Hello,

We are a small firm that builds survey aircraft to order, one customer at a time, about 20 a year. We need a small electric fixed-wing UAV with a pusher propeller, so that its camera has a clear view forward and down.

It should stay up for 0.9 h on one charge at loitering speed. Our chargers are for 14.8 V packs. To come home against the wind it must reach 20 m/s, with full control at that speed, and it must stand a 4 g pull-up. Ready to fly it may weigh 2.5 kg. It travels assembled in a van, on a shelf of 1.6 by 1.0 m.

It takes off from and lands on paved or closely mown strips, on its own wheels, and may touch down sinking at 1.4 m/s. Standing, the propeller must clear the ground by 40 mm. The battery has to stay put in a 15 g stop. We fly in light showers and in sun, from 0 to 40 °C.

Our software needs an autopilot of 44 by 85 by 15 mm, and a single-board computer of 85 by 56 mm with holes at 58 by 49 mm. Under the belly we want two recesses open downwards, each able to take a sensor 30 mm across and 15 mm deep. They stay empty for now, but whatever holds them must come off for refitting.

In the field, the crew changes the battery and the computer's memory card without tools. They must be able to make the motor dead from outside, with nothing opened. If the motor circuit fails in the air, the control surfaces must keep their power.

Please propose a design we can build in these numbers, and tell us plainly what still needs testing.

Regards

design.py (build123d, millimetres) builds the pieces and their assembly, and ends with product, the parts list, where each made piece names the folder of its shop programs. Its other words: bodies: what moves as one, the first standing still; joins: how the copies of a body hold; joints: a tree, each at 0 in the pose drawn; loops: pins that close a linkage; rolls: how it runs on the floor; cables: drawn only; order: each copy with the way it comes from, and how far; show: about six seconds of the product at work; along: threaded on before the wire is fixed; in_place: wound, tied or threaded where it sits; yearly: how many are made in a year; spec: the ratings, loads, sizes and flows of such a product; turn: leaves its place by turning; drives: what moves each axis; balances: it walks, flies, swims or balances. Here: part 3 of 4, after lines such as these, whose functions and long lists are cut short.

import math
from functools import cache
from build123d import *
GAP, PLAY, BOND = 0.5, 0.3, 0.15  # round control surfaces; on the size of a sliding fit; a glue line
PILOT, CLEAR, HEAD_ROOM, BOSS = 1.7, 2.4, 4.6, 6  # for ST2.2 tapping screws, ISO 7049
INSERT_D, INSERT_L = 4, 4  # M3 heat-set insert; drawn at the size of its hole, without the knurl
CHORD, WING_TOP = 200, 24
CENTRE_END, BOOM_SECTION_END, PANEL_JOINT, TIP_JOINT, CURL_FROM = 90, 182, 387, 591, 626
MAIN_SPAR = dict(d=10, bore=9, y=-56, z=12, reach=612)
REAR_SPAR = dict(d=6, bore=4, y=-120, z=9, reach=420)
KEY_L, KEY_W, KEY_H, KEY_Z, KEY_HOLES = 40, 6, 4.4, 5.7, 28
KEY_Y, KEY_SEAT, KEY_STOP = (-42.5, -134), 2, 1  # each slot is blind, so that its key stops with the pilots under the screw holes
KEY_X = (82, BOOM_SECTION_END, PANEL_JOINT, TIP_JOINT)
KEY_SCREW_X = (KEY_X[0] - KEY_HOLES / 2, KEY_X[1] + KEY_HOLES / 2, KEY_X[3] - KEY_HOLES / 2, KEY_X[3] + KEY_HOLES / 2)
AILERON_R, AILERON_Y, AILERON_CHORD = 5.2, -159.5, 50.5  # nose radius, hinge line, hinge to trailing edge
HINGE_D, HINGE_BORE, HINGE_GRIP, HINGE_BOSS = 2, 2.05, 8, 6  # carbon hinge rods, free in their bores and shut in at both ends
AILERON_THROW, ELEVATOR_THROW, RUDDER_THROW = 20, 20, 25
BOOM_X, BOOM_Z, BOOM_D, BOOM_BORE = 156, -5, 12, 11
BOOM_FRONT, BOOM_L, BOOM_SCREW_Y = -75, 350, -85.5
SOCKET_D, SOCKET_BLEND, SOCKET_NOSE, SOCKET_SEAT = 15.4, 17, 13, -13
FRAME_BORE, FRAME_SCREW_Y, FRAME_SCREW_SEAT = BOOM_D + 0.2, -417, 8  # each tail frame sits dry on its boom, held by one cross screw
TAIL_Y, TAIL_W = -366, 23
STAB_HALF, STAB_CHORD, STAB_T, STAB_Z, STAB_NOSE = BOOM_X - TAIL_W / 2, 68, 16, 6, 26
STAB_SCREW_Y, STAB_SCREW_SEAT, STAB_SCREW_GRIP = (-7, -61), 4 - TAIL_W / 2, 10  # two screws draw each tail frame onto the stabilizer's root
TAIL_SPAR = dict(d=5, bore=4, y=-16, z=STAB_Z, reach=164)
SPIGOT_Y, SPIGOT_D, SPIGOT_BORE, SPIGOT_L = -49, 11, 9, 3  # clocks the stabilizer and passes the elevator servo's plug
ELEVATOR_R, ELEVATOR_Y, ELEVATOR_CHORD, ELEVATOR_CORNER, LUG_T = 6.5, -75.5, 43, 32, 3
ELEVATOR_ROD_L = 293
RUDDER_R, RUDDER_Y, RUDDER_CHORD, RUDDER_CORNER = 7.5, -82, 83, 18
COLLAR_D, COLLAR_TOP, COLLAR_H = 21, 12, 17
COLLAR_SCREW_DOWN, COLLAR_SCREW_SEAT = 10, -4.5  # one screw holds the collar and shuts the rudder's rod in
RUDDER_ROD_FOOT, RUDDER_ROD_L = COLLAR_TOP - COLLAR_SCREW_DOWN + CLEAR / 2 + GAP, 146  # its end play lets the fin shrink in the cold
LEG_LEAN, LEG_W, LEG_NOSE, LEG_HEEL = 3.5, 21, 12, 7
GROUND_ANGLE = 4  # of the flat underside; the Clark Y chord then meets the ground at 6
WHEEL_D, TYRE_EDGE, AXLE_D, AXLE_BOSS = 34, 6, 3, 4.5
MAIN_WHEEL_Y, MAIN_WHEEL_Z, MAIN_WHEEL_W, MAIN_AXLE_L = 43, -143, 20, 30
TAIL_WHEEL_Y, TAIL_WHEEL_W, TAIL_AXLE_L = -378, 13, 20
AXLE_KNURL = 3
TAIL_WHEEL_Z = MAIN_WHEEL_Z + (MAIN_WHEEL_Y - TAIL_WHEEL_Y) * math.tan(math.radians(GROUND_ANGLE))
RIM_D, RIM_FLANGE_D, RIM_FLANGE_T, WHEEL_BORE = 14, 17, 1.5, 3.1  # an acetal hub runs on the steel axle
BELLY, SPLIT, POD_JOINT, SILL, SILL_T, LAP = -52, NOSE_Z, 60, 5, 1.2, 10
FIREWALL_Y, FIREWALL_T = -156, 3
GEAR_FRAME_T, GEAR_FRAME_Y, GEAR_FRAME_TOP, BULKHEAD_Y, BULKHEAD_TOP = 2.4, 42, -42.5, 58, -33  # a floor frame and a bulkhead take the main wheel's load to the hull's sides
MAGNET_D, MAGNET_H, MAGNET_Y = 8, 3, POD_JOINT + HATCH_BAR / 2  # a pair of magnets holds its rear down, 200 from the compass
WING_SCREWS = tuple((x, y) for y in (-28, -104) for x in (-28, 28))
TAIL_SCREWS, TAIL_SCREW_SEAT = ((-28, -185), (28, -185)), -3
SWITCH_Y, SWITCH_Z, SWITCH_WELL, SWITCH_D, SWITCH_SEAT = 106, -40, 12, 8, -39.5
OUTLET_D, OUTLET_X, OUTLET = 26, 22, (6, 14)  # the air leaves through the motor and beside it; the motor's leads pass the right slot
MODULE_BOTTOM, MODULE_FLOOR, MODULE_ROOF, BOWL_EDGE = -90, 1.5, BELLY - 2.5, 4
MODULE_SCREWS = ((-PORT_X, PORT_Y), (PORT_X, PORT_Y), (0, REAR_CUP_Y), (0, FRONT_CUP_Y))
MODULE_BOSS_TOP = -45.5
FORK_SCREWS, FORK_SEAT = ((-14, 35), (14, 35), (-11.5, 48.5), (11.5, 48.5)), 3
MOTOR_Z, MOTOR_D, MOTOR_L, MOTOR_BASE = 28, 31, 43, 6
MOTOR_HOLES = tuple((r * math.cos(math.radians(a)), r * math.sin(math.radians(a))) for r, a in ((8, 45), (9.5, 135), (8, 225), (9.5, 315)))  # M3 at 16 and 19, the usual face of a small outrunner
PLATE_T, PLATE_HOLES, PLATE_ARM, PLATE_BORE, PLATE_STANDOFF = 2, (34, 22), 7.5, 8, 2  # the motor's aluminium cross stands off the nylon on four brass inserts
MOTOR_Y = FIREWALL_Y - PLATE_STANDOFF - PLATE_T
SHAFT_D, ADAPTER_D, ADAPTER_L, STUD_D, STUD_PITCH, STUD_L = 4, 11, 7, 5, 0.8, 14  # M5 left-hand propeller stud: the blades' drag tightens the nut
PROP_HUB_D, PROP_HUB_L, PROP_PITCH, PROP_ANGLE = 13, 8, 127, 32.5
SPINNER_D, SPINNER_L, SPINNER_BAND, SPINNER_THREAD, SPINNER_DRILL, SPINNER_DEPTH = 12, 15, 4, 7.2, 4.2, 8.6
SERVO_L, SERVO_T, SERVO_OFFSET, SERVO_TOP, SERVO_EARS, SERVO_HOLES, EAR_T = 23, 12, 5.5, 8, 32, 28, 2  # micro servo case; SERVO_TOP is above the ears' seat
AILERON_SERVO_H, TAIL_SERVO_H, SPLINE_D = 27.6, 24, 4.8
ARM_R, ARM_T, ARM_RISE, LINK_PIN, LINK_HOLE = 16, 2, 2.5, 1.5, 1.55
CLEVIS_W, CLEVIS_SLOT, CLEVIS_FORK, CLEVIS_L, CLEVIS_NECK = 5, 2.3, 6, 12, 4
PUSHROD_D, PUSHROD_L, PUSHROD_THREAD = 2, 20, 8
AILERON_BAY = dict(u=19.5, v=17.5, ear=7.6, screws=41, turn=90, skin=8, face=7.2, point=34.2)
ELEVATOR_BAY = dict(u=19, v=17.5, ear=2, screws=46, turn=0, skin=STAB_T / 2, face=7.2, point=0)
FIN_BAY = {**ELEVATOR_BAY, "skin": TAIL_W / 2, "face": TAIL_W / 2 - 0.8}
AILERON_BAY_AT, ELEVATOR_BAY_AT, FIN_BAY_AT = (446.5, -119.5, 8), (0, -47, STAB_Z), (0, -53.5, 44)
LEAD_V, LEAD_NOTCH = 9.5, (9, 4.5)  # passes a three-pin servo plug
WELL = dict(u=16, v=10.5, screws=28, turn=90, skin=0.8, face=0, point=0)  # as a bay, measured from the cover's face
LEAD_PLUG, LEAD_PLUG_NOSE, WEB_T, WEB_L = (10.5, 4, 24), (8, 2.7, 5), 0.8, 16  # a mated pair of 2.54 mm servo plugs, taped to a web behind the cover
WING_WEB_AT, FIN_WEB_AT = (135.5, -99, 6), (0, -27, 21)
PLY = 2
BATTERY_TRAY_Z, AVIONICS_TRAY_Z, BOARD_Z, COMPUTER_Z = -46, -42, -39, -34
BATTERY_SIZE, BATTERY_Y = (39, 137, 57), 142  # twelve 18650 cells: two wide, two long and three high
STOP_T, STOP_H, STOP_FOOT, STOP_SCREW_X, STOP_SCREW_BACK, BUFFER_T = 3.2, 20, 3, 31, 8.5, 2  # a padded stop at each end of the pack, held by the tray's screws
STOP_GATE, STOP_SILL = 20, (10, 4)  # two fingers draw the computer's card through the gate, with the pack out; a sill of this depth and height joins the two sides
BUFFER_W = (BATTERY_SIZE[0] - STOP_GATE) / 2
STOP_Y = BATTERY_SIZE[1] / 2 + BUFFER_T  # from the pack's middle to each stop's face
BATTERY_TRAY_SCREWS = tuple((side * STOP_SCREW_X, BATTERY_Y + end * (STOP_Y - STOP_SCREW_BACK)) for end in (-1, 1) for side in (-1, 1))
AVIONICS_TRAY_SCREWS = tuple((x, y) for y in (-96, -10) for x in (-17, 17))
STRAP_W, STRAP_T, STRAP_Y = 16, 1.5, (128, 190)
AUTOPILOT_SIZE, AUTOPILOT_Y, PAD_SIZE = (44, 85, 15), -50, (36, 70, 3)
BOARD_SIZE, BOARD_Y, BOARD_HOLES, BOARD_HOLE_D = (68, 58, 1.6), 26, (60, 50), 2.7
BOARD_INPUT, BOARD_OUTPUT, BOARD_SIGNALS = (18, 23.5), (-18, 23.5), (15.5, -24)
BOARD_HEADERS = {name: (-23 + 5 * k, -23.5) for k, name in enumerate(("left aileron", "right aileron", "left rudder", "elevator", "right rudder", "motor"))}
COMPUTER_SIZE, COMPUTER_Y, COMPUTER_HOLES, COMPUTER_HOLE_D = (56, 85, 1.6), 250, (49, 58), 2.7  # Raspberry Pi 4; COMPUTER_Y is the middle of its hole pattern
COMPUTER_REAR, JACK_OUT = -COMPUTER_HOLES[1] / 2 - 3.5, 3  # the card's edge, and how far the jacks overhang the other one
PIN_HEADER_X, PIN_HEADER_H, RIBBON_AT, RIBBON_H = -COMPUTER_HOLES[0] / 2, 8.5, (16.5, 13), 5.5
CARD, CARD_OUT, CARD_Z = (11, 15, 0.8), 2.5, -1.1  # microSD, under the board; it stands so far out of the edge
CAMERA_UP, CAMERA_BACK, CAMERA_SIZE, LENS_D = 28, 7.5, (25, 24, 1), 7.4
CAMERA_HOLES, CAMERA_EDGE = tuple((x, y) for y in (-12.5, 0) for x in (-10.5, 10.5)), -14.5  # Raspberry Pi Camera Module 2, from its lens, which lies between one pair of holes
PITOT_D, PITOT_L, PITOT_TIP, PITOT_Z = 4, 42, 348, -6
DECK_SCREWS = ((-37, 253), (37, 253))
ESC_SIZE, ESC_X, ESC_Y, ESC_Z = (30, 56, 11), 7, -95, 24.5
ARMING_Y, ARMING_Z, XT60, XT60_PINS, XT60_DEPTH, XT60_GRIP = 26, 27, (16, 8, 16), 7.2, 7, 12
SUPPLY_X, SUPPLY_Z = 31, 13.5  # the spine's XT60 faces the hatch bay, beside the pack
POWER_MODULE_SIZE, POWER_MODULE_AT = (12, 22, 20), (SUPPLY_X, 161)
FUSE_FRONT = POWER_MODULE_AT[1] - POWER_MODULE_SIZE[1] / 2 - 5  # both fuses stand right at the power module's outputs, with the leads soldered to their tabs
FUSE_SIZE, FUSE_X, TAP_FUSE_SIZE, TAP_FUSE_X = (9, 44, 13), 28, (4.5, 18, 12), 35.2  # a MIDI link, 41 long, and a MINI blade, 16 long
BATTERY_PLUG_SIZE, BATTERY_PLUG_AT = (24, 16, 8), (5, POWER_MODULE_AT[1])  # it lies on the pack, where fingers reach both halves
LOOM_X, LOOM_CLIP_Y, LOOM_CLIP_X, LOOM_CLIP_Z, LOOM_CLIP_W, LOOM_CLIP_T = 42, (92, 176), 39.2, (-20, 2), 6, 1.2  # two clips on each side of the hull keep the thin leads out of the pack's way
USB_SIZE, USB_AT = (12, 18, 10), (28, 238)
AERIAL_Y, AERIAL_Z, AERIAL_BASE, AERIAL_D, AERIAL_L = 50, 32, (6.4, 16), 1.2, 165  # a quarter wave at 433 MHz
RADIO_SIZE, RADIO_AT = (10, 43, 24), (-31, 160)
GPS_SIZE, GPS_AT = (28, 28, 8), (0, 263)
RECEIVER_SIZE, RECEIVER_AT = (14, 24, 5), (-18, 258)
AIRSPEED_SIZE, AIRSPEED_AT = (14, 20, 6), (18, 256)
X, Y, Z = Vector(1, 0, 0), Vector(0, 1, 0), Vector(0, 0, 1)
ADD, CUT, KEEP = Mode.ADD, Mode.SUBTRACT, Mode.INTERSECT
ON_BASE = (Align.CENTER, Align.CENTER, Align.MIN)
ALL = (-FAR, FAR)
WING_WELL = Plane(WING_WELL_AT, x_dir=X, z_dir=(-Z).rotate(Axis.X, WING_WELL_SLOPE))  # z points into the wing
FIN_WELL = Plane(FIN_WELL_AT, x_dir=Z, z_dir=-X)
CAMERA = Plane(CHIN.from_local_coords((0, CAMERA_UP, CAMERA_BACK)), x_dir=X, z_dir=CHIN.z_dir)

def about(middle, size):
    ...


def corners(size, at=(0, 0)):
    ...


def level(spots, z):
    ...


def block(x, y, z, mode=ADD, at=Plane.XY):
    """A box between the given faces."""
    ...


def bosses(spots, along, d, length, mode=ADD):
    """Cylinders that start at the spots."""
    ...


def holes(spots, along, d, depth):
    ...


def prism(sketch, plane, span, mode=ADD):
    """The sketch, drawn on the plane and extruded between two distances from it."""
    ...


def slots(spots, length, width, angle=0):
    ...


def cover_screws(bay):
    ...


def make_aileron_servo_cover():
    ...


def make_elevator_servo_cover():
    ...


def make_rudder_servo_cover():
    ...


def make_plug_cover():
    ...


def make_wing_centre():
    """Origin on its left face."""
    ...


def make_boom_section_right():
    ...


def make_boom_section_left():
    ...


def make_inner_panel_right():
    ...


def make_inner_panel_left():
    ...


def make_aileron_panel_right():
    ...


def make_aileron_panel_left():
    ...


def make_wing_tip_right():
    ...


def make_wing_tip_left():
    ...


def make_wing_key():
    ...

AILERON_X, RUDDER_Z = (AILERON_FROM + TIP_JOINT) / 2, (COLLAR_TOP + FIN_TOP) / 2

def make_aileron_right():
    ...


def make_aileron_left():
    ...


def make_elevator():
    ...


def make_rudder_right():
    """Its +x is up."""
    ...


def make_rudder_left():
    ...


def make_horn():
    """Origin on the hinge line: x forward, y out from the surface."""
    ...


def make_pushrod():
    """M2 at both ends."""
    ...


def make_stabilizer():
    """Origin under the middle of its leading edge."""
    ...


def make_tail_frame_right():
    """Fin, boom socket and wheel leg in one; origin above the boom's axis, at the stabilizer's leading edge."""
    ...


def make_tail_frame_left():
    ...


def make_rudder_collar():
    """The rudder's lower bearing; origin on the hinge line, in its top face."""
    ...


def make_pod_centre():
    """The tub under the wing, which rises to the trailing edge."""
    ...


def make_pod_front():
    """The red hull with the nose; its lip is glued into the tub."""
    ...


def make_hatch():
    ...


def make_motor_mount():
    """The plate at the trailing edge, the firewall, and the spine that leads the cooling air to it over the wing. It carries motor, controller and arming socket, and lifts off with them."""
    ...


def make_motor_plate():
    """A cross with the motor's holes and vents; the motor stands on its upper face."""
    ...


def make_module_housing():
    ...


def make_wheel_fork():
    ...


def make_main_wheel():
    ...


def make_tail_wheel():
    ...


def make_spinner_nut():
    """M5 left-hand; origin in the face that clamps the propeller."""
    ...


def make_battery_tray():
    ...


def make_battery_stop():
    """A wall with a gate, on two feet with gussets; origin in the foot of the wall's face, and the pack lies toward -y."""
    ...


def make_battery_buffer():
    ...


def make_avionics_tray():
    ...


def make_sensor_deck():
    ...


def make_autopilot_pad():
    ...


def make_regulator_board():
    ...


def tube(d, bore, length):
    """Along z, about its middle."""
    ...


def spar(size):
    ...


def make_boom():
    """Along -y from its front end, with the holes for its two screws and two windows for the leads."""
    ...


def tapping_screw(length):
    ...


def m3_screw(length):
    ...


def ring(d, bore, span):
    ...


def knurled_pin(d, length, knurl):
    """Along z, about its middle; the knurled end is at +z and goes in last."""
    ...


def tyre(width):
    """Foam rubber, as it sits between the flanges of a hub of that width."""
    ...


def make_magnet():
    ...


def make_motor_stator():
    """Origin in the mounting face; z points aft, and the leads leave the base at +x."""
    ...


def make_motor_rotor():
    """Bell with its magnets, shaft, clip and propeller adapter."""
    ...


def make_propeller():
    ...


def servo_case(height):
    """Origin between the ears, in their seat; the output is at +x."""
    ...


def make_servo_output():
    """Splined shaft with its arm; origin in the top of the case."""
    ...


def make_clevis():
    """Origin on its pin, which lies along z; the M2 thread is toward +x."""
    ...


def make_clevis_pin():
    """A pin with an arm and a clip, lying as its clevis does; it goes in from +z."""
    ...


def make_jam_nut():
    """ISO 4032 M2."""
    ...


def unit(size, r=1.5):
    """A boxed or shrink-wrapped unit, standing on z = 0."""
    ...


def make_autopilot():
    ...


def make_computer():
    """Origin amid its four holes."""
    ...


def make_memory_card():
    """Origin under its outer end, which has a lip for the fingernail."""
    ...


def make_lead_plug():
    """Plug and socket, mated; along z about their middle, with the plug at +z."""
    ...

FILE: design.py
def make_camera():
    """Origin behind the lens, which looks along -z; the ribbon's socket is at +y."""
    top = CAMERA_EDGE + CAMERA_SIZE[1]
    with BuildPart() as camera:
        block(about(0, CAMERA_SIZE[0]), (CAMERA_EDGE, top), (0, CAMERA_SIZE[2]))
        block(about(0, 8.5), about(0, 8.5), (-4, 0))
        bosses([(0, 0, 0)], -Z, LENS_D, CAMERA_BACK - 0.5)
        block(about(0, 21), (top - 5.5, top), (0, 3.5))
        holes(level(CAMERA_HOLES, 0), Z, CLEAR, CAMERA_SIZE[2])
    return camera.part


def make_gps():
    with BuildPart() as gps:
        Box(GPS_SIZE[0], GPS_SIZE[1], GPS_SIZE[2] / 2, align=ON_BASE)
        Box(GPS_SIZE[0] - 3, GPS_SIZE[1] - 3, GPS_SIZE[2], align=ON_BASE)
        fillet(gps.edges().filter_by(Axis.Z), 2)
    return gps.part


def make_pitot():
    """Origin at its mouth; along -z."""
    with BuildPart() as pitot:
        bosses([(0, 0, 0)], -Z, PITOT_D, PITOT_L)
        fillet(pitot.edges().sort_by(Axis.Z)[-1], 1.2)
        holes([(0, 0, 0)], -Z, 1.2, PITOT_L)
    return pitot.part


def make_safety_switch():
    """Origin in the seat of its bezel; the button is at +z."""
    with BuildPart() as switch:
        bosses([(0, 0, 0)], Z, SWITCH_WELL - 1, 1)
        bosses([(0, 0, 0)], Z, 6, 2)
        bosses([(0, 0, 0)], -Z, SWITCH_D, 6)
    return switch.part


def xt60_socket():
    """Its mouth is at +z."""
    with BuildPart() as socket:
        Box(*XT60, align=ON_BASE)
        block(about(0, XT60[0] - 2.4), about(0, XT60[1] - 2.4), (XT60[2] - XT60_DEPTH, XT60[2]), CUT)
    return socket.part


def xt60_plug(loop):
    """Origin in the socket's mouth; with a wire loop it closes the circuit."""
    with BuildPart() as plug:
        block(about(0, XT60[0] - 2.4), about(0, XT60[1] - 2.36), (-XT60_DEPTH, 0))
        block(about(0, XT60[0]), about(0, XT60[1]), (0, XT60_GRIP))
        if loop:
            fillet(plug.edges().group_by(Axis.Z)[-1].filter_by(Axis.Y), 5)
            holes([(0, -XT60[1], 6.5)], Y, 5, 2 * XT60[1])
    return plug.part


def make_usb_socket():
    """USB-C, facing up."""
    with BuildPart() as socket:
        add(unit(USB_SIZE))
        prism(slots([(0, 0)], 8.4, 2.6, 90), Plane.XY, (USB_SIZE[2] - 6.5, USB_SIZE[2]), CUT)
    return socket.part


def make_aerial():
    with BuildPart() as aerial:
        bosses([(0, 0, 0)], Z, *AERIAL_BASE)
        chamfer(aerial.edges().sort_by(Axis.Z)[-1], 2)
        bosses([(0, 0, AERIAL_BASE[1])], Z, AERIAL_D, AERIAL_L)
        with Locations((0, 0, AERIAL_BASE[1] + AERIAL_L)):
            Sphere(AERIAL_D)
    return aerial.part


def make_strap():
    """Round battery and tray; origin in the tray's underside."""
    wide, high = BATTERY_SIZE[0], BATTERY_SIZE[2] + PLY
    with BuildPart() as strap:
        block(about(0, wide + 2 * STRAP_T), about(0, STRAP_W), (-STRAP_T, high + STRAP_T))
        fillet(strap.edges().filter_by(Axis.Y), 2)
        block(about(0, wide), ALL, (0, high), CUT)
    return strap.part


# ======================================================================== Places

PITCH = math.radians(GROUND_ANGLE)
STANCE = Pos(0, 0, WHEEL_D / 2 - MAIN_WHEEL_Y * math.sin(PITCH) - MAIN_WHEEL_Z * math.cos(PITCH)) * Rot(GROUND_ANGLE, 0, 0)  # on its three wheels
SIDES = (1, -1)  # right, left
TRAY_TOP = BATTERY_TRAY_Z + PLY
AUTOPILOT_Z = AVIONICS_TRAY_Z + PLY + PAD_SIZE[2]
PROP_Y = MOTOR_Y - MOTOR_L - ADAPTER_L - PROP_HUB_L / 2
BATTERY_TOP = TRAY_TOP + BATTERY_SIZE[2]
TAIL_WHEEL_X = BOOM_X - LEG_LEAN


def place(spot=(0, 0, 0), z=Z, x=None):
    """From the aircraft's datum to the floor."""
    return STANCE * Location(Plane(spot, x_dir=x or (X if abs(Vector(z).X) < 0.5 else Y), z_dir=z))


def at(spot):
    return [round(v, 4) for v in (STANCE * Pos(*spot)).position]


def way(direction):
    return [round(v, 6) for v in Vector(direction).normalized().rotate(Axis.X, GROUND_ANGLE)]


class Control:
    """A surface with its servo: the arm and the horn are equally long, so that the pushrod closes a parallelogram."""

    def __init__(self, name, surface, host, servo, cover, bay, plane, output, hinge, throw, stall, speed):
        self.name, self.surface, self.host, self.cover, self.throw, self.stall, self.speed = name, surface, host, cover, throw, stall, speed
        self.case, self.output = (servo.format(part) for part in ("case", "output"))
        self.axis, self.out, self.toward, self.middle = plane.x_dir, plane.z_dir, output, plane.origin
        self.ears = plane.origin + self.axis * bay["ear"]
        self.shaft = self.ears + self.axis * SERVO_TOP + output * SERVO_OFFSET
        self.arm_pin = self.shaft + self.axis * ARM_RISE + self.out * ARM_R
        self.hinge = Vector(hinge) + self.axis * (self.arm_pin - Vector(hinge)).dot(self.axis)
        self.horn_pin = self.hinge + self.out * ARM_R
        self.rod = (self.horn_pin - self.arm_pin).normalized()
        self.pins_from = self.axis if self.out.Z else Z
        self.ear_screws = [self.ears + self.axis * EAR_T + output * v for v in about(0, SERVO_HOLES)]
        self.cover_screws = [plane.from_local_coords(spot) for spot in cover_screws(bay)]


CONTROLS = [
    *(Control(f"{hand} aileron", f"Aileron {hand}-1", f"Aileron panel {hand}-1", f"Aileron servo {{}}-{n}", f"Aileron servo cover-{n}", AILERON_BAY,
              Plane((side * AILERON_BAY_AT[0], *AILERON_BAY_AT[1:]), x_dir=X * side, z_dir=Z), -Y, (0, AILERON_Y, AILERON_R), AILERON_THROW, 0.34, 460)
      for n, hand, side in ((1, "right", 1), (2, "left", -1))),
    Control("elevator", "Elevator-1", "Stabilizer-1", "Tail servo {}-1", "Elevator servo cover-1", ELEVATOR_BAY,
            Plane(Vector(ELEVATOR_BAY_AT) + Y * TAIL_Y), Y, (0, TAIL_Y + ELEVATOR_Y, STAB_Z), ELEVATOR_THROW, 0.2, 600),
    *(Control(f"{hand} rudder", f"Rudder {hand}-1", f"Tail frame {hand}-1", f"Tail servo {{}}-{n + 1}", f"Rudder servo cover-{n}", FIN_BAY,
              Plane(Vector(FIN_BAY_AT) + (side * BOOM_X, TAIL_Y, 0), x_dir=-Z, z_dir=X * -side), Y, (side * BOOM_X, TAIL_Y + RUDDER_Y, 0), RUDDER_THROW, 0.2, 600)
      for n, hand, side in ((1, "right", 1), (2, "left", -1))),
]
WELLS = [Plane((side * spot.X, spot.Y, spot.Z), x_dir=well.x_dir, z_dir=(side * well.z_dir.X, well.z_dir.Y, well.z_dir.Z))
         for well, spot in ((WING_WELL, WING_WELL.origin), (FIN_WELL, FIN_WELL.origin + (BOOM_X, TAIL_Y, 0))) for side in SIDES]
TAIL_LEADS = {"right rudder": (1, -1), "left rudder": (-1, -1), "elevator": (-1, 1)}  # each one's boom, and whether its plugs lie behind their webs or ahead
WING_PLUGS = {name: Vector(side * WING_WEB_AT[0], WING_WEB_AT[1] + ahead * (WEB_T + LEAD_PLUG[1]) / 2, WING_WEB_AT[2]) for name, (side, ahead) in TAIL_LEADS.items()}
FIN_PLUGS = {name: Vector(side * BOOM_X, TAIL_Y + FIN_WEB_AT[1] + ahead * (WEB_T + LEAD_PLUG[1]) / 2, FIN_WEB_AT[2]) for name, (side, ahead) in TAIL_LEADS.items()}
KEYS = [(side * x, y, KEY_Z) for side in SIDES for x in KEY_X for y in KEY_Y]
KEY_SCREWS = [(side * x, y, KEY_SEAT) for side in SIDES for x in KEY_SCREW_X for y in KEY_Y]
INSERTS = level(MODULE_SCREWS, MODULE_BOSS_TOP) + level(WING_SCREWS, 0) + level(FORK_SCREWS, MODULE_BOTTOM)
PLATE_SCREWS = [(x, MOTOR_Y, z) for x, z in corners(PLATE_HOLES, (0, MOTOR_Z))]
AILERON_ROD_L = TIP_JOINT - PANEL_JOINT + HINGE_GRIP - 1
AILERON_ROD_X = (PANEL_JOINT + TIP_JOINT + HINGE_GRIP + GAP) / 2

if __name__ == "__main__":
    key, horn, pushrod, clevis, jam_nut, output, collar, boom, strap, tail_wheel = (make() for make in (
        make_wing_key, make_horn, make_pushrod, make_clevis, make_jam_nut, make_servo_output, make_rudder_collar, make_boom, make_strap, make_tail_wheel))
    aileron_cover, rudder_cover, aileron_servo, tail_servo = make_aileron_servo_cover(), make_rudder_servo_cover(), servo_case(AILERON_SERVO_H), servo_case(TAIL_SERVO_H)

    aileron_rod, rudder_rod, insert = tube(HINGE_D, 0, AILERON_ROD_L), tube(HINGE_D, 0, RUDDER_ROD_L), ring(INSERT_D, 3, (-INSERT_L, 0))
    clevis_pin, tail_axle, tail_tyre, short = make_clevis_pin(), knurled_pin(AXLE_D, TAIL_AXLE_L, AXLE_KNURL), tyre(TAIL_WHEEL_W), tapping_screw(6.5)
    stop, buffer, magnet, plug_cover, lead_plug = make_battery_stop(), make_battery_buffer(), make_magnet(), make_plug_cover(), make_lead_plug()
    motor = place((0, MOTOR_Y, MOTOR_Z), -Y)
    assembly = Compound(children=[
        place() * make_pod_centre(),  # Pod centre-1
        place() * make_pod_front(),  # Pod front-1
        place() * make_hatch(),  # Hatch-1
        place() * make_motor_mount(),  # Motor mount-1
        place() * make_module_housing(),  # Module housing-1
        place() * make_wheel_fork(),  # Wheel fork-1
        place((-CENTRE_END, 0, 0)) * make_wing_centre(),  # Wing centre-1
        place((CENTRE_END, 0, 0)) * make_boom_section_right(),  # Boom section right-1
        place((-CENTRE_END, 0, 0)) * make_boom_section_left(),  # Boom section left-1
        place((BOOM_SECTION_END, 0, 0)) * make_inner_panel_right(),  # Inner panel right-1
        place((-BOOM_SECTION_END, 0, 0)) * make_inner_panel_left(),  # Inner panel left-1
        place((PANEL_JOINT, 0, 0)) * make_aileron_panel_right(),  # Aileron panel right-1
        place((-PANEL_JOINT, 0, 0)) * make_aileron_panel_left(),  # Aileron panel left-1
        place((TIP_JOINT, 0, 0)) * make_wing_tip_right(),  # Wing tip right-1
        place((-TIP_JOINT, 0, 0)) * make_wing_tip_left(),  # Wing tip left-1
        place((AILERON_X, AILERON_Y, AILERON_R)) * make_aileron_right(),  # Aileron right-1
        place((-AILERON_X, AILERON_Y, AILERON_R)) * make_aileron_left(),  # Aileron left-1
        *[place((side * AILERON_ROD_X, AILERON_Y, AILERON_R), X) * aileron_rod for side in SIDES],  # Aileron hinge rod
        place((0, MAIN_SPAR["y"], MAIN_SPAR["z"]), X) * spar(MAIN_SPAR),  # Main spar-1
        place((0, REAR_SPAR["y"], REAR_SPAR["z"]), X) * spar(REAR_SPAR),  # Rear spar-1
        *[place(spot) * key for spot in KEYS],  # Wing key
        *[place(spot, -Z) * short for spot in KEY_SCREWS],  # Key screw
        *[place((side * BOOM_X, BOOM_FRONT, BOOM_Z)) * boom for side in SIDES],  # Boom
        *[place((side * BOOM_X, BOOM_SCREW_Y, SOCKET_SEAT), -Z) * tapping_screw(19) for side in SIDES],  # Boom screw
        place((BOOM_X, TAIL_Y, 0)) * make_tail_frame_right(),  # Tail frame right-1
        place((-BOOM_X, TAIL_Y, 0)) * make_tail_frame_left(),  # Tail frame left-1
        *[place((side * (BOOM_X + FRAME_SCREW_SEAT), FRAME_SCREW_Y, BOOM_Z), X * side) * tapping_screw(19) for side in SIDES],  # Frame screw
        place((0, TAIL_Y, 0)) * make_stabilizer(),  # Stabilizer-1
        *[place((side * (BOOM_X + STAB_SCREW_SEAT), TAIL_Y + y, STAB_Z), X * side) * tapping_screw(13) for side in SIDES for y in STAB_SCREW_Y],  # Stabilizer screw
        place((0, TAIL_Y + TAIL_SPAR["y"], STAB_Z), X) * spar(TAIL_SPAR),  # Tail spar-1
        place((0, TAIL_Y + ELEVATOR_Y, STAB_Z)) * make_elevator(),  # Elevator-1
        place((0, TAIL_Y + ELEVATOR_Y, STAB_Z), X) * tube(HINGE_D, 0, ELEVATOR_ROD_L),  # Elevator hinge rod-1
        place((BOOM_X, TAIL_Y + RUDDER_Y, RUDDER_Z), -X, Z) * make_rudder_right(),  # Rudder right-1
        place((-BOOM_X, TAIL_Y + RUDDER_Y, RUDDER_Z), X, -Z) * make_rudder_left(),  # Rudder left-1
        *[place((side * BOOM_X, TAIL_Y + RUDDER_Y, RUDDER_ROD_FOOT + RUDDER_ROD_L / 2)) * rudder_rod for side in SIDES],  # Rudder hinge rod
        *[place((side * BOOM_X, TAIL_Y + RUDDER_Y, COLLAR_TOP)) * collar for side in SIDES],  # Rudder collar
        *[place((side * BOOM_X, TAIL_Y + RUDDER_Y + COLLAR_SCREW_SEAT, COLLAR_TOP - COLLAR_SCREW_DOWN), -Y) * tapping_screw(19) for side in SIDES],  # Collar screw
        *[place(c.middle, c.out, c.axis) * aileron_cover for c in CONTROLS[:2]],  # Aileron servo cover
        place(CONTROLS[2].middle) * make_elevator_servo_cover(),  # Elevator servo cover-1
        *[place(c.middle, c.out, c.axis) * rudder_cover for c in CONTROLS[3:]],  # Rudder servo cover
        *[place(c.ears, c.axis, c.toward) * aileron_servo for c in CONTROLS[:2]],  # Aileron servo case
        *[place(c.shaft, c.axis, c.out) * output for c in CONTROLS[:2]],  # Aileron servo output
        *[place(c.ears, c.axis, c.toward) * tail_servo for c in CONTROLS[2:]],  # Tail servo case
        *[place(c.shaft, c.axis, c.out) * output for c in CONTROLS[2:]],  # Tail servo output
        *[place(spot, c.axis) * short for c in CONTROLS for spot in c.ear_screws],  # Servo screw
        *[place(spot, -c.out) * short for c in CONTROLS for spot in c.cover_screws],  # Cover screw
        *[place(WING_PLUGS[name], X * side, Z) * lead_plug for name, (side, _) in TAIL_LEADS.items()],  # Tail lead plug
        *[place(spot) * lead_plug for spot in FIN_PLUGS.values()],  # Tail lead plug
        *[STANCE * Location(well) * plug_cover for well in WELLS[:2]],  # Wing plug cover
        *[STANCE * Location(well) * plug_cover for well in WELLS[2:]],  # Fin plug cover
        *[place(well.from_local_coords(spot), -well.z_dir) * short for well in WELLS for spot in cover_screws(WELL)],  # Plug cover screw
        *[place(c.hinge, Y.cross(c.out), Y) * horn for c in CONTROLS],  # Horn
        *[place((c.arm_pin + c.horn_pin) / 2, c.axis, c.rod) * pushrod for c in CONTROLS],  # Pushrod
        *[place(pin, c.axis, rod) * clevis for c in CONTROLS for pin, rod in ((c.arm_pin, c.rod), (c.horn_pin, -c.rod))],  # Clevis
        *[place(pin + rod * CLEVIS_L, rod, c.out) * jam_nut for c in CONTROLS for pin, rod in ((c.arm_pin, c.rod), (c.horn_pin, -c.rod))],  # Jam nut
        *[place(pin, c.pins_from, rod) * clevis_pin for c in CONTROLS for pin, rod in ((c.arm_pin, c.rod), (c.horn_pin, -c.rod))],  # Clevis pin
        place((0, MAIN_WHEEL_Y, MAIN_WHEEL_Z), X) * make_main_wheel(),  # Main wheel-1
        place((0, MAIN_WHEEL_Y, MAIN_WHEEL_Z), X) * tyre(MAIN_WHEEL_W),  # Main tyre-1
        place((0, MAIN_WHEEL_Y, MAIN_WHEEL_Z), X) * tube(AXLE_D, 0, MAIN_AXLE_L),  # Main axle-1
        *[place((side * TAIL_WHEEL_X, TAIL_WHEEL_Y, TAIL_WHEEL_Z), X) * tail_wheel for side in SIDES],  # Tail wheel
        *[place((side * TAIL_WHEEL_X, TAIL_WHEEL_Y, TAIL_WHEEL_Z), X) * tail_tyre for side in SIDES],  # Tail tyre
        *[place((side * TAIL_WHEEL_X, TAIL_WHEEL_Y, TAIL_WHEEL_Z), X * side) * tail_axle for side in SIDES],  # Tail axle
        motor * make_motor_stator(),  # Motor stator-1
        motor * make_motor_rotor(),  # Motor rotor-1
        motor * Pos(0, 0, -PLATE_T) * make_motor_plate(),  # Motor plate-1
        *[motor * Pos(x, y, -PLATE_T) * Rot(180, 0, 0) * m3_screw(6) for x, y in MOTOR_HOLES],  # Motor screw, thread lock
        *[place(spot, -Y) * m3_screw(6) for spot in PLATE_SCREWS],  # Plate screw, thread lock
        place((0, PROP_Y, MOTOR_Z), -Y) * Rot(0, 0, -PROP_ANGLE) * make_propeller(),  # Propeller-1
        place((0, PROP_Y - PROP_HUB_L / 2, MOTOR_Z), -Y) * make_spinner_nut(),  # Spinner nut-1
        *[place(spot) * insert for spot in INSERTS],  # Insert
        *[place(Vector(spot) + Y * PLATE_T, -Y) * insert for spot in PLATE_SCREWS],  # Insert
        *[place(spot, -Z) * m3_screw(10) for spot in level(MODULE_SCREWS, MODULE_ROOF)],  # Module screw, thread lock
        *[place(spot) * m3_screw(8) for spot in level(FORK_SCREWS, MODULE_BOTTOM + FORK_SEAT)],  # Fork screw, thread lock
        *[place(spot) * m3_screw(30) for spot in level(WING_SCREWS, WING_TOP + 2)],  # Wing screw, thread lock
        *[place(spot, -Z) * tapping_screw(13) for spot in level(TAIL_SCREWS, TAIL_SCREW_SEAT)],  # Mount screw
        *[place((0, MAGNET_Y, z)) * magnet for z in (SPLIT - MAGNET_H, SPLIT)],  # Hatch magnet
        place((0, 0, BATTERY_TRAY_Z)) * make_battery_tray(),  # Battery tray-1
        place((0, 0, AVIONICS_TRAY_Z)) * make_avionics_tray(),  # Avionics tray-1
        place((0, 0, SPLIT)) * make_sensor_deck(),  # Sensor deck-1
        *[place(spot) * short for spot in level(AVIONICS_TRAY_SCREWS, AVIONICS_TRAY_Z + PLY) + level(DECK_SCREWS, SPLIT + PLY)],  # Tray screw
        *[place((0, BATTERY_Y + end * STOP_Y, TRAY_TOP), Z, X * end) * stop for end in SIDES],  # Battery stop
        *[place((x, BATTERY_Y + end * STOP_Y, TRAY_TOP + STOP_H / 2), Y * -end) * buffer for end in SIDES for x in about(0, STOP_GATE + BUFFER_W)],  # Battery buffer
        *[place(spot) * tapping_screw(9.5) for spot in level(BATTERY_TRAY_SCREWS, TRAY_TOP + STOP_FOOT)],  # Stop screw
        place((0, BATTERY_Y, TRAY_TOP)) * unit(BATTERY_SIZE, 3),  # Battery-1
        *[place((0, y, BATTERY_TRAY_Z)) * strap for y in STRAP_Y],  # Battery strap
        place((*BATTERY_PLUG_AT, BATTERY_TOP)) * unit(BATTERY_PLUG_SIZE, 0.5),  # Battery plug-1
        place((FUSE_X, FUSE_FRONT - FUSE_SIZE[1] / 2, TRAY_TOP)) * unit(FUSE_SIZE),  # Fuse-1
        place((TAP_FUSE_X, FUSE_FRONT - TAP_FUSE_SIZE[1] / 2, TRAY_TOP)) * unit(TAP_FUSE_SIZE, 0.5),  # Tap fuse-1
        place((*POWER_MODULE_AT, TRAY_TOP)) * unit(POWER_MODULE_SIZE),  # Power module-1
        place((*RADIO_AT, TRAY_TOP)) * unit(RADIO_SIZE),  # Telemetry radio-1
        place((0, AERIAL_Y, AERIAL_Z)) * make_aerial(),  # Telemetry aerial-1
        place((*USB_AT, SPLIT + PLY)) * make_usb_socket(),  # USB socket-1
        place((SUPPLY_X, POD_JOINT - XT60[2], SUPPLY_Z), Y) * xt60_socket(),  # Supply socket-1
        place((SUPPLY_X, POD_JOINT, SUPPLY_Z), Y) * xt60_plug(loop=False),  # Supply plug-1
        place((ESC_X, ESC_Y, ESC_Z)) * unit(ESC_SIZE, 2.5),  # Motor controller-1
        place((0, ARMING_Y, ARMING_Z)) * xt60_socket(),  # Arming socket-1
        place((0, ARMING_Y, ARMING_Z + XT60[2])) * xt60_plug(loop=True),  # Arming plug-1
        place((SWITCH_SEAT, SWITCH_Y, SWITCH_Z), -X) * make_safety_switch(),  # Safety switch-1
        place((0, AUTOPILOT_Y, AVIONICS_TRAY_Z + PLY)) * make_autopilot_pad(),  # Autopilot pad-1
        place((0, AUTOPILOT_Y, AUTOPILOT_Z)) * make_autopilot(),  # Autopilot-1
        place((0, BOARD_Y, BOARD_Z)) * make_regulator_board(),  # Regulator board-1
        place((0, COMPUTER_Y, COMPUTER_Z)) * make_computer(),  # Computer-1
        place((0, COMPUTER_Y + COMPUTER_REAR - CARD_OUT, COMPUTER_Z + CARD_Z)) * make_memory_card(),  # Memory card-1
        *[place(spot) * short for spot in level(corners(BOARD_HOLES, (0, BOARD_Y)), BOARD_Z + BOARD_SIZE[2]) + level(corners(COMPUTER_HOLES, (0, COMPUTER_Y)), COMPUTER_Z + COMPUTER_SIZE[2])],  # Board screw
        place(CAMERA.origin, CAMERA.z_dir) * make_camera(),  # Camera-1
        *[place(CAMERA.from_local_coords((x, y, CAMERA_SIZE[2])), CAMERA.z_dir) * short for x, y in CAMERA_HOLES],  # Camera screw
        place((*GPS_AT, SPLIT + PLY)) * make_gps(),  # Navigation receiver-1
        place((*RECEIVER_AT, SPLIT), -Z) * unit(RECEIVER_SIZE, 1),  # Radio receiver-1
        place((*AIRSPEED_AT, SPLIT), -Z) * unit(AIRSPEED_SIZE, 1),  # Airspeed sensor-1
        place((0, PITOT_TIP, PITOT_Z), Y) * make_pitot(),  # Pitot tube-1
    ])


# ======================================================================== Product

def copies(name, *numbers):
    return [f"{name}-{n}" for n in numbers]


def pair(name, n):
    """The two copies that belong to the n-th control."""
    return copies(name, 2 * n - 1, 2 * n)


def made(name, material, finish, **more):
    return {name: {"folder": name.lower().replace(" ", "_"), "material": material, "finish": finish, **more}}


def bought(what, finish, material, grams, **more):
    return {"bought": what, "finish": finish, "material": material, "grams": grams, **more}


def carbon(d, bore, length):
    name = f"carbon tube {d} x {bore} x {length:g}" if bore else f"carbon rod {d} x {length:g}"
    return bought(name, "#1c1c1c plastic", "carbon fibre", round(1.55e-3 * math.pi / 4 * (d * d - bore * bore) * length, 1))


def hinge_pin(d, length):
    return bought(f"stainless hinge pin {d} x {length} with a knurled end", "stainless steel", "stainless steel", round(7.9e-3 * math.pi / 4 * d * d * length, 2))


def thread(male, d, pitch, start, end, **hand):
    return {"male": male, "d": d, "pitch": pitch, "from": list(start), "to": list(end), **hand}


def put(names, direction, travel):
    return {"put": [names] if isinstance(names, str) else names, "from": way(direction), "travel": travel}


def steer(name, *moves):
    return {"put": [name], "path": [[round(v * Vector(move).length, 3) for v in way(move)] for move in moves]}


def group(name, first, *steps):
    return {"group": name, "steps": [{"put": [first] if isinstance(first, str) else first}, *steps]}


def lead(d, colour, *points):
    """A cable through the points; it leaves and arrives along its first and last stretch."""
    points = [Vector(p) for p in points]
    runs = [b - a for a, b in zip(points, points[1:])]
    ways = [runs[0], *(a.normalized() * b.length + b.normalized() * a.length for a, b in zip(runs, runs[1:])), runs[-1]]
    return {"d": d, "finish": f"{colour} rubber", "through": [["airframe", at(p), way(w)] for p, w in zip(points, ways)]}


def run(d, colour, *turns):
    """A cable in straight runs, bent to BEND diameters at each turn."""
    turns, r = [Vector(p) for p in turns], BEND * d
    ways = [(b - a).normalized() for a, b in zip(turns, turns[1:])]
    through = [(turns[0], ways[0])]
    for turn, u, v in zip(turns[1:], ways, ways[1:]):
        half = math.radians(u.get_angle(v)) / 2
        through += [(turn - u * r * math.tan(half), u), (turn + (v - u).normalized() * r * (1 / math.cos(half) - 1), u + v), (turn + v * r * math.tan(half), v)]
    return {"d": d, "finish": f"{colour} rubber", "through": [["airframe", at(p), way(w)] for p, w in (*through, (turns[-1], ways[-1]))]}


def twin(d, first, *turns):
    """Plus and minus side by side."""
    return [run(d, colour, Vector(first) + X * apart, *(Vector(p) + (X + Z) * apart for p in turns[:-1]), Vector(turns[-1]) + X * apart) for apart, colour in ((-0.6 * d, "red"), (0.6 * d, "black"))]


def servo_steps(n):
    c = CONTROLS[n - 1]
    return [group(f"{c.name} servo", c.cover, put([c.case, c.output], c.out, 25), put(pair("Servo screw", n), c.axis, 20)),
            put(f"@{c.name} servo", -c.out, 40), put(pair("Cover screw", n), -c.out, 12), put(f"Horn-{n}", c.out, 15),
            group(f"{c.name} pushrod", f"Pushrod-{n}", put(f"Jam nut-{2 * n - 1}", -c.rod, 8), put(f"Jam nut-{2 * n}", c.rod, 8), put(f"Clevis-{2 * n - 1}", -c.rod, 8), put(f"Clevis-{2 * n}", c.rod, 8)),
            put(f"@{c.name} pushrod", c.out, 15), put(pair("Clevis pin", n), c.pins_from, 8)]


def wing_steps(n, hand, side):
    out, keys = X * side, [copies("Wing key", 8 * n - 7 + 2 * k, 8 * n - 6 + 2 * k) for k in range(4)]
    reach = MAIN_SPAR["reach"] + 5
    return [put(keys[0], out, KEY_L), put(f"Boom section {hand}-1", out, reach - CENTRE_END), put(keys[1], out, KEY_L), put(f"Inner panel {hand}-1", out, reach - BOOM_SECTION_END),
            put(keys[2], out, KEY_L), put(f"Aileron panel {hand}-1", out, reach - PANEL_JOINT), put(f"Aileron {hand}-1", -Y, 60), put(f"Aileron hinge rod-{n}", out, AILERON_ROD_L),
            put(keys[3], out, KEY_L), put(f"Wing tip {hand}-1", out, 30), put(copies("Key screw", *range(8 * n - 7, 8 * n + 1)), -Z, 12), *servo_steps(n)]


def tail_steps(n, hand, side):
    return [put(f"Tail frame {hand}-1", X * side, 30), put(pair("Stabilizer screw", n), X * side, 35),
            put(f"Rudder collar-{n}", -Y, 15), put(f"Rudder {hand}-1", -Y, 30), put(f"Rudder hinge rod-{n}", -Z, RUDDER_ROD_L + 10), put(f"Collar screw-{n}", -Y, 28),
            group(f"{hand} tail wheel", f"Tail wheel-{n}", put(f"Tail tyre-{n}", X, TAIL_WHEEL_W + 2)), put(f"@{hand} tail wheel", -Z, 30), put(f"Tail axle-{n}", X * side, 25),
            put(f"Boom-{n}", Y, 90), put(f"Frame screw-{n}", X * side, 25), *servo_steps(n + 3)]


def well_steps():
    """With both booms seated, a wire draws each boom lead from the fin's well to the wing's, its slim plug first. Then the plugs are mated outside the wells, and put in."""
    sides = [side for side, _ in TAIL_LEADS.values()]
    steps = [put(f"Tail lead plug-{n}", out, 30) for n, out in enumerate([Z] * len(sides) + [X * side for side in sides], 1)]
    for n, (cover, well) in enumerate(zip(copies("Wing plug cover", 1, 2) + copies("Fin plug cover", 1, 2), WELLS), 1):
        steps += [put(cover, -well.z_dir, 10), put(pair("Plug cover screw", n), -well.z_dir, 12)]
    return steps


def wing_joins(n, hand):
    section, inner, outer, frame = (f"{name} {hand}-1" for name in ("Boom section", "Inner panel", "Aileron panel", "Tail frame"))
    glued = [(f"Wing key-{8 * n - 7 + k}", host) for k, host in enumerate((section,) * 4 + (inner,) * 2)] + [(f"Wing key-{8 * n - 3 + k}", outer) for k in (0, 1)]
    glued += [(inner, outer), (f"Boom-{n}", section)]
    pressed = [(f"Tail axle-{n}", frame), (f"Tail tyre-{n}", f"Tail wheel-{n}")]
    return [[a, b, "glue"] for a, b in glued] + [[a, b, "press"] for a, b in pressed]


def socket(column, row):
    """A lead's way up out of one of the autopilot's sockets."""
    x, y, z = 12 * column, AUTOPILOT_Y + 32 - 10 * row, AUTOPILOT_Z + AUTOPILOT_SIZE[2]
    return (x, y, z - 3), (x, y, z + 7 + 3.5 * row)


def plug(spot, top):
    """A lead's way up out of one of the regulator board's plugs."""
    return [(spot[0], BOARD_Y + spot[1], z) for z in (BOARD_Z + BOARD_SIZE[2], top)]


def along_hull(side, z, to):
    """Through the floor frame, then through the hull's clips, outboard of the pack and its leads."""
    return (side * 32, 24, z), (side * 32, GEAR_FRAME_Y + 6, z), (side * LOOM_X, 76, z), (side * LOOM_X, to, z)


def into_wing(name, y):
    """From a servo's own header under the wing, through a bight of slack, and up into the duct at y."""
    foot, top = plug(BOARD_HEADERS[name], -2.5)
    x = foot[0] - BOARD_HEADERS["left rudder"][0]
    return foot, top, (x, -42, -2.5), (x, -58, -19), (x, y, -19), (x, y, DUCT_Z)


def aileron_lead(name, side):
    y, end = AILERON_BAY_AT[1] + LEAD_V, AILERON_BAY_AT[0] + AILERON_BAY["ear"] + SERVO_TOP - AILERON_SERVO_H
    return run(SERVO_LEAD, "orange", *into_wing(name, -78), (side * BOOM_SECTION_END, -78, DUCT_Z), (side * 392, -90, DUCT_Z), (side * 414, y, AILERON_BAY_AT[2]), (side * end, y, AILERON_BAY_AT[2]))


def tail_leads(name, colour, *to_servo):
    """Three leads: from the header to the wing's well; through the boom, where it lies in waves, so that a plug can be drawn out at either end; and the servo's own."""
    (side, ahead), front, rear, half = TAIL_LEADS[name], WING_PLUGS[name], FIN_PLUGS[name], LEAD_PLUG[2] / 2
    x, duct_y = side * (BOOM_X + ahead * 0.6 * SERVO_LEAD), -84 + 2 * ahead
    waves = [(x, y, BOOM_Z + 4.6 * (-1) ** k) for k, y in enumerate(range(-136, -370, -16))]
    return [run(SERVO_LEAD, colour, *into_wing(name, duct_y), (side * 60, duct_y, DUCT_Z), front - X * side * (half + 12), front - X * side * half),
            run(SERVO_LEAD, colour, front + X * side * half, (x, front.Y, front.Z), (x, front.Y - 19, BOOM_Z), (x, -128, BOOM_Z), *waves, (x, -370, BOOM_Z), (x, rear.Y, BOOM_Z), (x, rear.Y, rear.Z - half)),
            run(SERVO_LEAD, colour, rear + Z * half, *to_servo)]


def to_rudder_servo(name):
    """Up the fin's nose, and down into the servo's bay."""
    x, y, _ = FIN_PLUGS[name]
    servo_y, top = TAIL_Y + FIN_BAY_AT[1] + LEAD_V, FIN_BAY_AT[2] - FIN_BAY["ear"] - SERVO_TOP + TAIL_SERVO_H
    return (x, y, top + 22), (x, servo_y, top + 22), (x, servo_y, top)


def to_elevator_servo():
    """Through a loop in the left fin's nose, then straight through the spigot and the stabilizer's ribs."""
    x, y, _ = FIN_PLUGS["elevator"]
    spigot_y, servo_y = TAIL_Y + SPIGOT_Y, TAIL_Y + ELEVATOR_BAY_AT[1] - LEAD_V
    return ((x, y, 44), (x, y + 14, 44), (x, y + 14, 58), (x + 7, y - 8.5, 58), (x + 7, y - 8.5, STAB_Z), (x + 1.5, spigot_y, STAB_Z), (-130, spigot_y, STAB_Z),
            (-30, servo_y, STAB_Z), (ELEVATOR_BAY["ear"] + SERVO_TOP - TAIL_SERVO_H, servo_y, STAB_Z))


def tap_lead(colour, first, rise_y, apart):
    """From the tap to the regulator board's inlet."""
    x, y = BOARD_INPUT[0] + 2 * apart, BOARD_Y + BOARD_INPUT[1]
    z = -15.5 + 0.6 * TAP_LEAD * apart
    return run(TAP_LEAD, colour, first, (first[0], rise_y, first[2]), (LOOM_X, rise_y - 14, z), (LOOM_X, 76 - apart, z), (x, y, z), (x, y, BOARD_Z + BOARD_SIZE[2]))


def phase(k):
    """From the side of the motor's base, through the firewall's right slot to the controller."""
    z, x = MOTOR_Z + k * (PHASE_LEAD + 0.2), ESC_X + 7 + 5 * k
    return (MOTOR_D / 2 - 0.5, MOTOR_Y - 3.6, z), (OUTLET_X, MOTOR_Y - 0.6, z), (OUTLET_X, FIREWALL_Y + 11, z), (x, ESC_REAR - 6, ESC_MID), (x, ESC_REAR, ESC_MID)


CREAM, WHITE, GREY, RED, DARK, BLACK = "#cdc2aa", "#e6e2d6", "#7d756a", "#a3241c", "#3c3c3e", "black plastic"
HANDS = ((1, "right", 1), (2, "left", -1))
MOTOR = "brushless outrunner motor 3143, 1000 rpm/V, 16.8 V 800 W 50 A, with M5 left-hand propeller adapter"
AILERON_SERVO = "metal gear micro servo 5 V, 0.34 N m, 0.13 s per 60 deg, with potentiometer and arm"
TAIL_SERVO = "metal gear micro servo 5 V, 0.20 N m, 0.10 s per 60 deg, with potentiometer and arm"
MAIN_LEAD, PHASE_LEAD, TAP_LEAD, SERVO_LEAD, BEND = 4.5, 3.5, 2.3, 2.2, 3.1  # 12, 14 and 18 AWG silicone wire, and three cores of 26 AWG
DUCT_Z = 12
PIN = XT60_PINS / 2
(ESC_REAR, ESC_FRONT), ESC_MID = about(ESC_Y, ESC_SIZE[1]), ESC_Z + ESC_SIZE[2] / 2
PLUG_LEFT, PLUG_RIGHT = about(BATTERY_PLUG_AT[0], BATTERY_PLUG_SIZE[0])
PLUG_Y, PLUG_Z, PACK_LEADS_Y = BATTERY_PLUG_AT[1], BATTERY_TOP + BATTERY_PLUG_SIZE[2] / 2, BATTERY_Y - BATTERY_SIZE[1] / 2 + 4  # the pack's leads leave its rear, away from the compass
(SENSE_REAR, SENSE_FRONT), SENSE_TOP = about(POWER_MODULE_AT[1], POWER_MODULE_SIZE[1]), TRAY_TOP + POWER_MODULE_SIZE[2]
PLUS_Z, MINUS_Z = TRAY_TOP + 6, TRAY_TOP + 16
SUPPLY_REAR, SUPPLY_FRONT = POD_JOINT - XT60[2], POD_JOINT + XT60_GRIP
HEADER_TOP, RADIO_REAR = COMPUTER_Z + COMPUTER_SIZE[2] + PIN_HEADER_H, RADIO_AT[1] - RADIO_SIZE[1] / 2
(RECEIVER_REAR, RECEIVER_FRONT), RECEIVER_Z = about(RECEIVER_AT[1], RECEIVER_SIZE[1]), SPLIT - RECEIVER_SIZE[2] / 2

product = {
    "name": "Twin-boom fixed-wing pusher UAV",
    "yearly": 20,
    "pieces": {
        **{k: v for name, colour in (
            ("Pod centre", CREAM), ("Pod front", RED), ("Hatch", RED), ("Motor mount", RED), ("Module housing", RED), ("Wheel fork", WHITE), ("Wing centre", CREAM),
            *((f"{name} {hand}", colour) for _, hand, _ in HANDS
              for name, colour in (("Boom section", GREY), ("Inner panel", CREAM), ("Aileron panel", CREAM), ("Wing tip", CREAM), ("Aileron", RED), ("Tail frame", WHITE), ("Rudder", RED))),
            ("Stabilizer", CREAM), ("Elevator", RED)) for k, v in made(name, "PA12", f"{colour} paint").items()},
        **{k: v for name, colour in (
            ("Wing key", GREY), ("Horn", RED), ("Rudder collar", DARK), ("Battery stop", GREY),
            ("Aileron servo cover", "#b3a992"), ("Elevator servo cover", "#b3a992"), ("Rudder servo cover", WHITE)) for k, v in made(name, "PETG", f"{colour} plastic").items()},
        **{name: {"folder": "plug_cover", "material": "PETG", "finish": f"{colour} plastic"} for name, colour in (("Wing plug cover", GREY), ("Fin plug cover", WHITE))},
        **made("Pushrod", "stainless steel 304", "stainless steel", threads=[thread(True, PUSHROD_D, 0.4, (side * PUSHROD_L / 2, 0, 0), (side * (PUSHROD_L / 2 - PUSHROD_THREAD), 0, 0)) for side in SIDES]),
        **made("Main wheel", "acetal (POM)", "#8f8f8c plastic"), **made("Tail wheel", "acetal (POM)", "#8f8f8c plastic"),
        **made("Spinner nut", "aluminium 6061-T6", "aluminium", threads=[thread(False, STUD_D, STUD_PITCH, (0, 0, 0), (0, 0, SPINNER_THREAD), left=True)]),
        **made("Motor plate", "aluminium 6061-T6", "aluminium"),

        **made("Battery tray", "plywood", "plywood"), **made("Avionics tray", "plywood", "plywood"), **made("Sensor deck", "plywood", "plywood"),
        **made("Autopilot pad", "foam", "black foam"), **made("Battery buffer", "foam", "black foam"), **made("Regulator board", "FR4", "green plastic"),
        "Main spar": carbon(MAIN_SPAR["d"], MAIN_SPAR["bore"], 2 * MAIN_SPAR["reach"]), "Rear spar": carbon(REAR_SPAR["d"], REAR_SPAR["bore"], 2 * REAR_SPAR["reach"]),
        "Tail spar": carbon(TAIL_SPAR["d"], TAIL_SPAR["bore"], 2 * TAIL_SPAR["reach"]),
        "Boom": carbon(BOOM_D, BOOM_BORE, BOOM_L),  # stock tube; its screw holes and windows are ground in by hand, and their edges rounded and sealed with resin
        "Aileron hinge rod": carbon(HINGE_D, 0, AILERON_ROD_L), "Elevator hinge rod": carbon(HINGE_D, 0, ELEVATOR_ROD_L), "Rudder hinge rod": carbon(HINGE_D, 0, RUDDER_ROD_L),
        "Motor stator": bought(MOTOR, "#14163a paint", "aluminium", 70, threads=[thread(False, 3, 0.5, (x, y, 0), (x, y, MOTOR_BASE)) for x, y in MOTOR_HOLES]),
        "Motor rotor": bought(MOTOR, "#14163a paint", "steel", 55, threads=[thread(True, STUD_D, STUD_PITCH, (0, 0, MOTOR_L + ADAPTER_L + STUD_L), (0, 0, MOTOR_L + ADAPTER_L + 4), left=True)]),
        "Propeller": bought("two-blade propeller 9.4 x 5 inch", "#3442b4 plastic", "PA6-GF30", 11),
        "Aileron servo case": bought(AILERON_SERVO, BLACK, "PA6", 15.5), "Aileron servo output": bought(AILERON_SERVO, "white plastic", "PA6", 1.5),
        "Tail servo case": bought(TAIL_SERVO, BLACK, "PA6", 10.5), "Tail servo output": bought(TAIL_SERVO, "white plastic", "PA6", 1.5),
        "Clevis": bought("nylon clevis M2", "white plastic", "PA6", 0.2, threads=[thread(False, PUSHROD_D, 0.4, (CLEVIS_L, 0, 0), (CLEVIS_FORK, 0, 0))]),
        "Jam nut": {"bought": f"ISO4032 M{PUSHROD_D}", "finish": "stainless steel"},
        "Clevis pin": bought(f"snap-on clevis pin {LINK_PIN} with clip", "white plastic", "acetal (POM)", 0.05, flexible=True),
        "Main axle": bought(f"plain pin {AXLE_D} x {MAIN_AXLE_L} of hard-drawn stainless spring steel", "stainless steel", "spring steel", 1.68), "Tail axle": hinge_pin(AXLE_D, TAIL_AXLE_L), "Insert": {"bought": f"INSERT M3x{INSERT_L}"},
        **{f"{name} tyre": bought(f"foam rubber tyre {WHEEL_D} x {width} for a {RIM_D} hub", "#8f8f8c rubber", "foam rubber", grams) for name, width, grams in (("Main", MAIN_WHEEL_W, 4), ("Tail", TAIL_WHEEL_W, 2.3))},
        "Hatch magnet": bought(f"neodymium disc magnet {MAGNET_D} x {MAGNET_H} N45, nickel plated", "nickel", "neodymium", 1.1),
        **{name: {"bought": f"TAPPING 2.2x{length}", "finish": "stainless steel"} for length, names in (
            (6.5, ("Key screw", "Servo screw", "Cover screw", "Plug cover screw", "Tray screw", "Board screw", "Camera screw")), (9.5, ("Stop screw",)),
            (13, ("Mount screw", "Stabilizer screw")), (19, ("Boom screw", "Frame screw", "Collar screw"))) for name in names},
        **{name: {"bought": f"ISO7045 M3x{length}", "finish": "stainless steel"} for name, length in (
            ("Motor screw, thread lock", 6), ("Plate screw, thread lock", 6), ("Fork screw, thread lock", 8), ("Module screw, thread lock", 10), ("Wing screw, thread lock", 30))},
        "Battery": bought("lithium-ion battery 4S3P 8.4 Ah 60 A for 14.8 V chargers, of high-current 18650 cells, with balance lead", "#2a4f8f plastic", "PVC", 600),
        "Battery strap": bought("hook-and-loop strap 16 x 250", "black fabric", "fabric", 3),
        "Battery plug": bought("XT60 connector pair 60 A", "yellow plastic", "PA6", 7),
        "Fuse": bought("MIDI fuse 32 V 60 A, soldered into the lead and sleeved", BLACK, "PA6", 6),
        "Tap fuse": bought("MINI blade fuse 32 V 10 A, soldered into the lead and sleeved", BLACK, "PA6", 1),
        "Tail lead plug": bought("keyed three-pole servo connector pair 3 A", BLACK, "PA6", 1),
        "Power module": bought("power module 60 A: voltage and current sensor with 5.2 V 3 A regulator", BLACK, "FR4", 20),
        "Motor controller": bought("brushless motor controller 4S 60 A", "#202020 plastic", "FR4", 53),
        "Arming socket": bought("XT60 socket 60 A", "yellow plastic", "PA6", 4), "Arming plug": bought("XT60 arming plug with wire loop 60 A", "red plastic", "PA6", 5),
        "Supply socket": bought("XT60 socket 60 A", "yellow plastic", "PA6", 4), "Supply plug": bought("XT60 plug 60 A", "yellow plastic", "PA6", 4),
        "USB socket": bought("USB-C extension socket 5 V", BLACK, "PVC", 3),
        "Safety switch": bought("autopilot safety push switch with lamp, 8 mm", BLACK, "PA6", 2),
        "Autopilot": bought("Pixhawk autopilot 5 V 2 W with inertial units and barometer", "#303236 plastic", "ABS", 40),
        "Computer": bought("Raspberry Pi 4 single-board computer 5 V 5 W", "green plastic", "FR4", 47),
        "Memory card": bought("microSD card 64 GB", BLACK, "ABS", 0.3),
        "Camera": bought("Raspberry Pi Camera Module 2, 8 MP, with ribbon socket", BLACK, "FR4", 3),
        "Navigation receiver": bought("GNSS receiver with compass and patch antenna 5 V", "#b98a5a plastic", "FR4", 14),
        "Radio receiver": bought("radio control receiver 2.4 GHz 5 V with two wire aerials", BLACK, "FR4", 3), "Telemetry radio": bought("telemetry radio 433 MHz 5 V 0.1 W", BLACK, "FR4", 12),
        "Telemetry aerial": bought("quarter-wave wire whip aerial 433 MHz with coaxial lead", BLACK, "spring steel", 4, flexible=True),
        "Airspeed sensor": bought("differential pressure sensor 5 V I2C", "green plastic", "FR4", 4), "Pitot tube": bought(f"pitot tube {PITOT_D} x {PITOT_L}", "aluminium", "aluminium", 2),
    },
    "bodies": {
        "airframe": ["Pod centre-1"],
        "propeller": ["Motor rotor-1", "Propeller-1", "Spinner nut-1"],
        **{c.name: [c.surface, f"Horn-{n}"] for n, c in enumerate(CONTROLS, 1)},
        **{f"{c.name} servo arm": [c.output] for c in CONTROLS},
        **{f"{c.name} pushrod": [f"Pushrod-{n}", *pair("Clevis", n), *pair("Jam nut", n), *pair("Clevis pin", n)] for n, c in enumerate(CONTROLS, 1)},
        "main wheel": ["Main wheel-1", "Main tyre-1"],
        **{f"{hand} tail wheel": [f"Tail wheel-{n}", f"Tail tyre-{n}"] for n, hand, _ in HANDS},
    },
    "joins": [
        *(join for n, hand, _ in HANDS for join in wing_joins(n, hand)),
        *([a, b, "glue"] for a, b in (
            ("Pod front-1", "Pod centre-1"), ("Tail spar-1", "Stabilizer-1"), ("Pitot tube-1", "Pod front-1"), ("Safety switch-1", "Pod front-1"),
            ("Hatch magnet-1", "Pod front-1"), ("Hatch magnet-2", "Hatch-1"), *((f"{name}-1", "Motor mount-1") for name in ("Arming socket", "Supply socket", "Telemetry aerial")),
            *((f"Horn-{n}", c.surface) for n, c in enumerate(CONTROLS, 1)))),
        *([spar_name, "Wing centre-1", "glue"] for spar_name in ("Main spar-1", "Rear spar-1")),  # in one collar each, so that the nylon can grow and shrink along the carbon
        *([a, b, "glue"] for a, b in (  # double-sided tape, which peels off again
            ("Motor controller-1", "Motor mount-1"), ("Autopilot pad-1", "Avionics tray-1"), ("Autopilot-1", "Autopilot pad-1"),
            *((name, f"Battery stop-{n}") for n in (1, 2) for name in pair("Battery buffer", n)),
            *((f"Tail lead plug-{n}", f"{host} {hand}-1") for n, (host, hand) in enumerate(((host, hand) for host in ("Boom section", "Tail frame") for hand in ("right", "left", "left")), 1)),
            *((f"{name}-1", "Battery tray-1") for name in ("Power module", "Fuse", "Tap fuse", "Telemetry radio")),
            *((f"{name}-1", "Sensor deck-1") for name in ("Navigation receiver", "Radio receiver", "Airspeed sensor", "USB socket")))),
        *([f"Insert-{n}", host, "press"] for n, host in enumerate(["Pod centre-1"] * 8 + ["Wheel fork-1"] * 4 + ["Motor mount-1"] * 4, 1)),  # melted in with an iron
        *([f"Clevis pin-{n}", f"Clevis-{n}", "snap"] for n in range(1, 11)),
        ["Main axle-1", "Wheel fork-1", "glue"], ["Main tyre-1", "Main wheel-1", "press"],
        *([f"{name} plug-1", f"{name} socket-1", "press"] for name in ("Arming", "Supply")),  # its sprung contacts hold it, and a hand pulls it out
        ["Memory card-1", "Computer-1", "press"],  # its socket's springs hold it, and a fingernail draws it out
        ["Hatch magnet-2", "Hatch magnet-1", "magnet"],
        ["Battery plug-1", "Battery-1", "rests"],  # between its four stiff leads
        *([strap_name, held, "tie"] for strap_name in copies("Battery strap", 1, 2) for held in ("Battery-1", "Battery tray-1")),  # closed by hook and loop
    ],
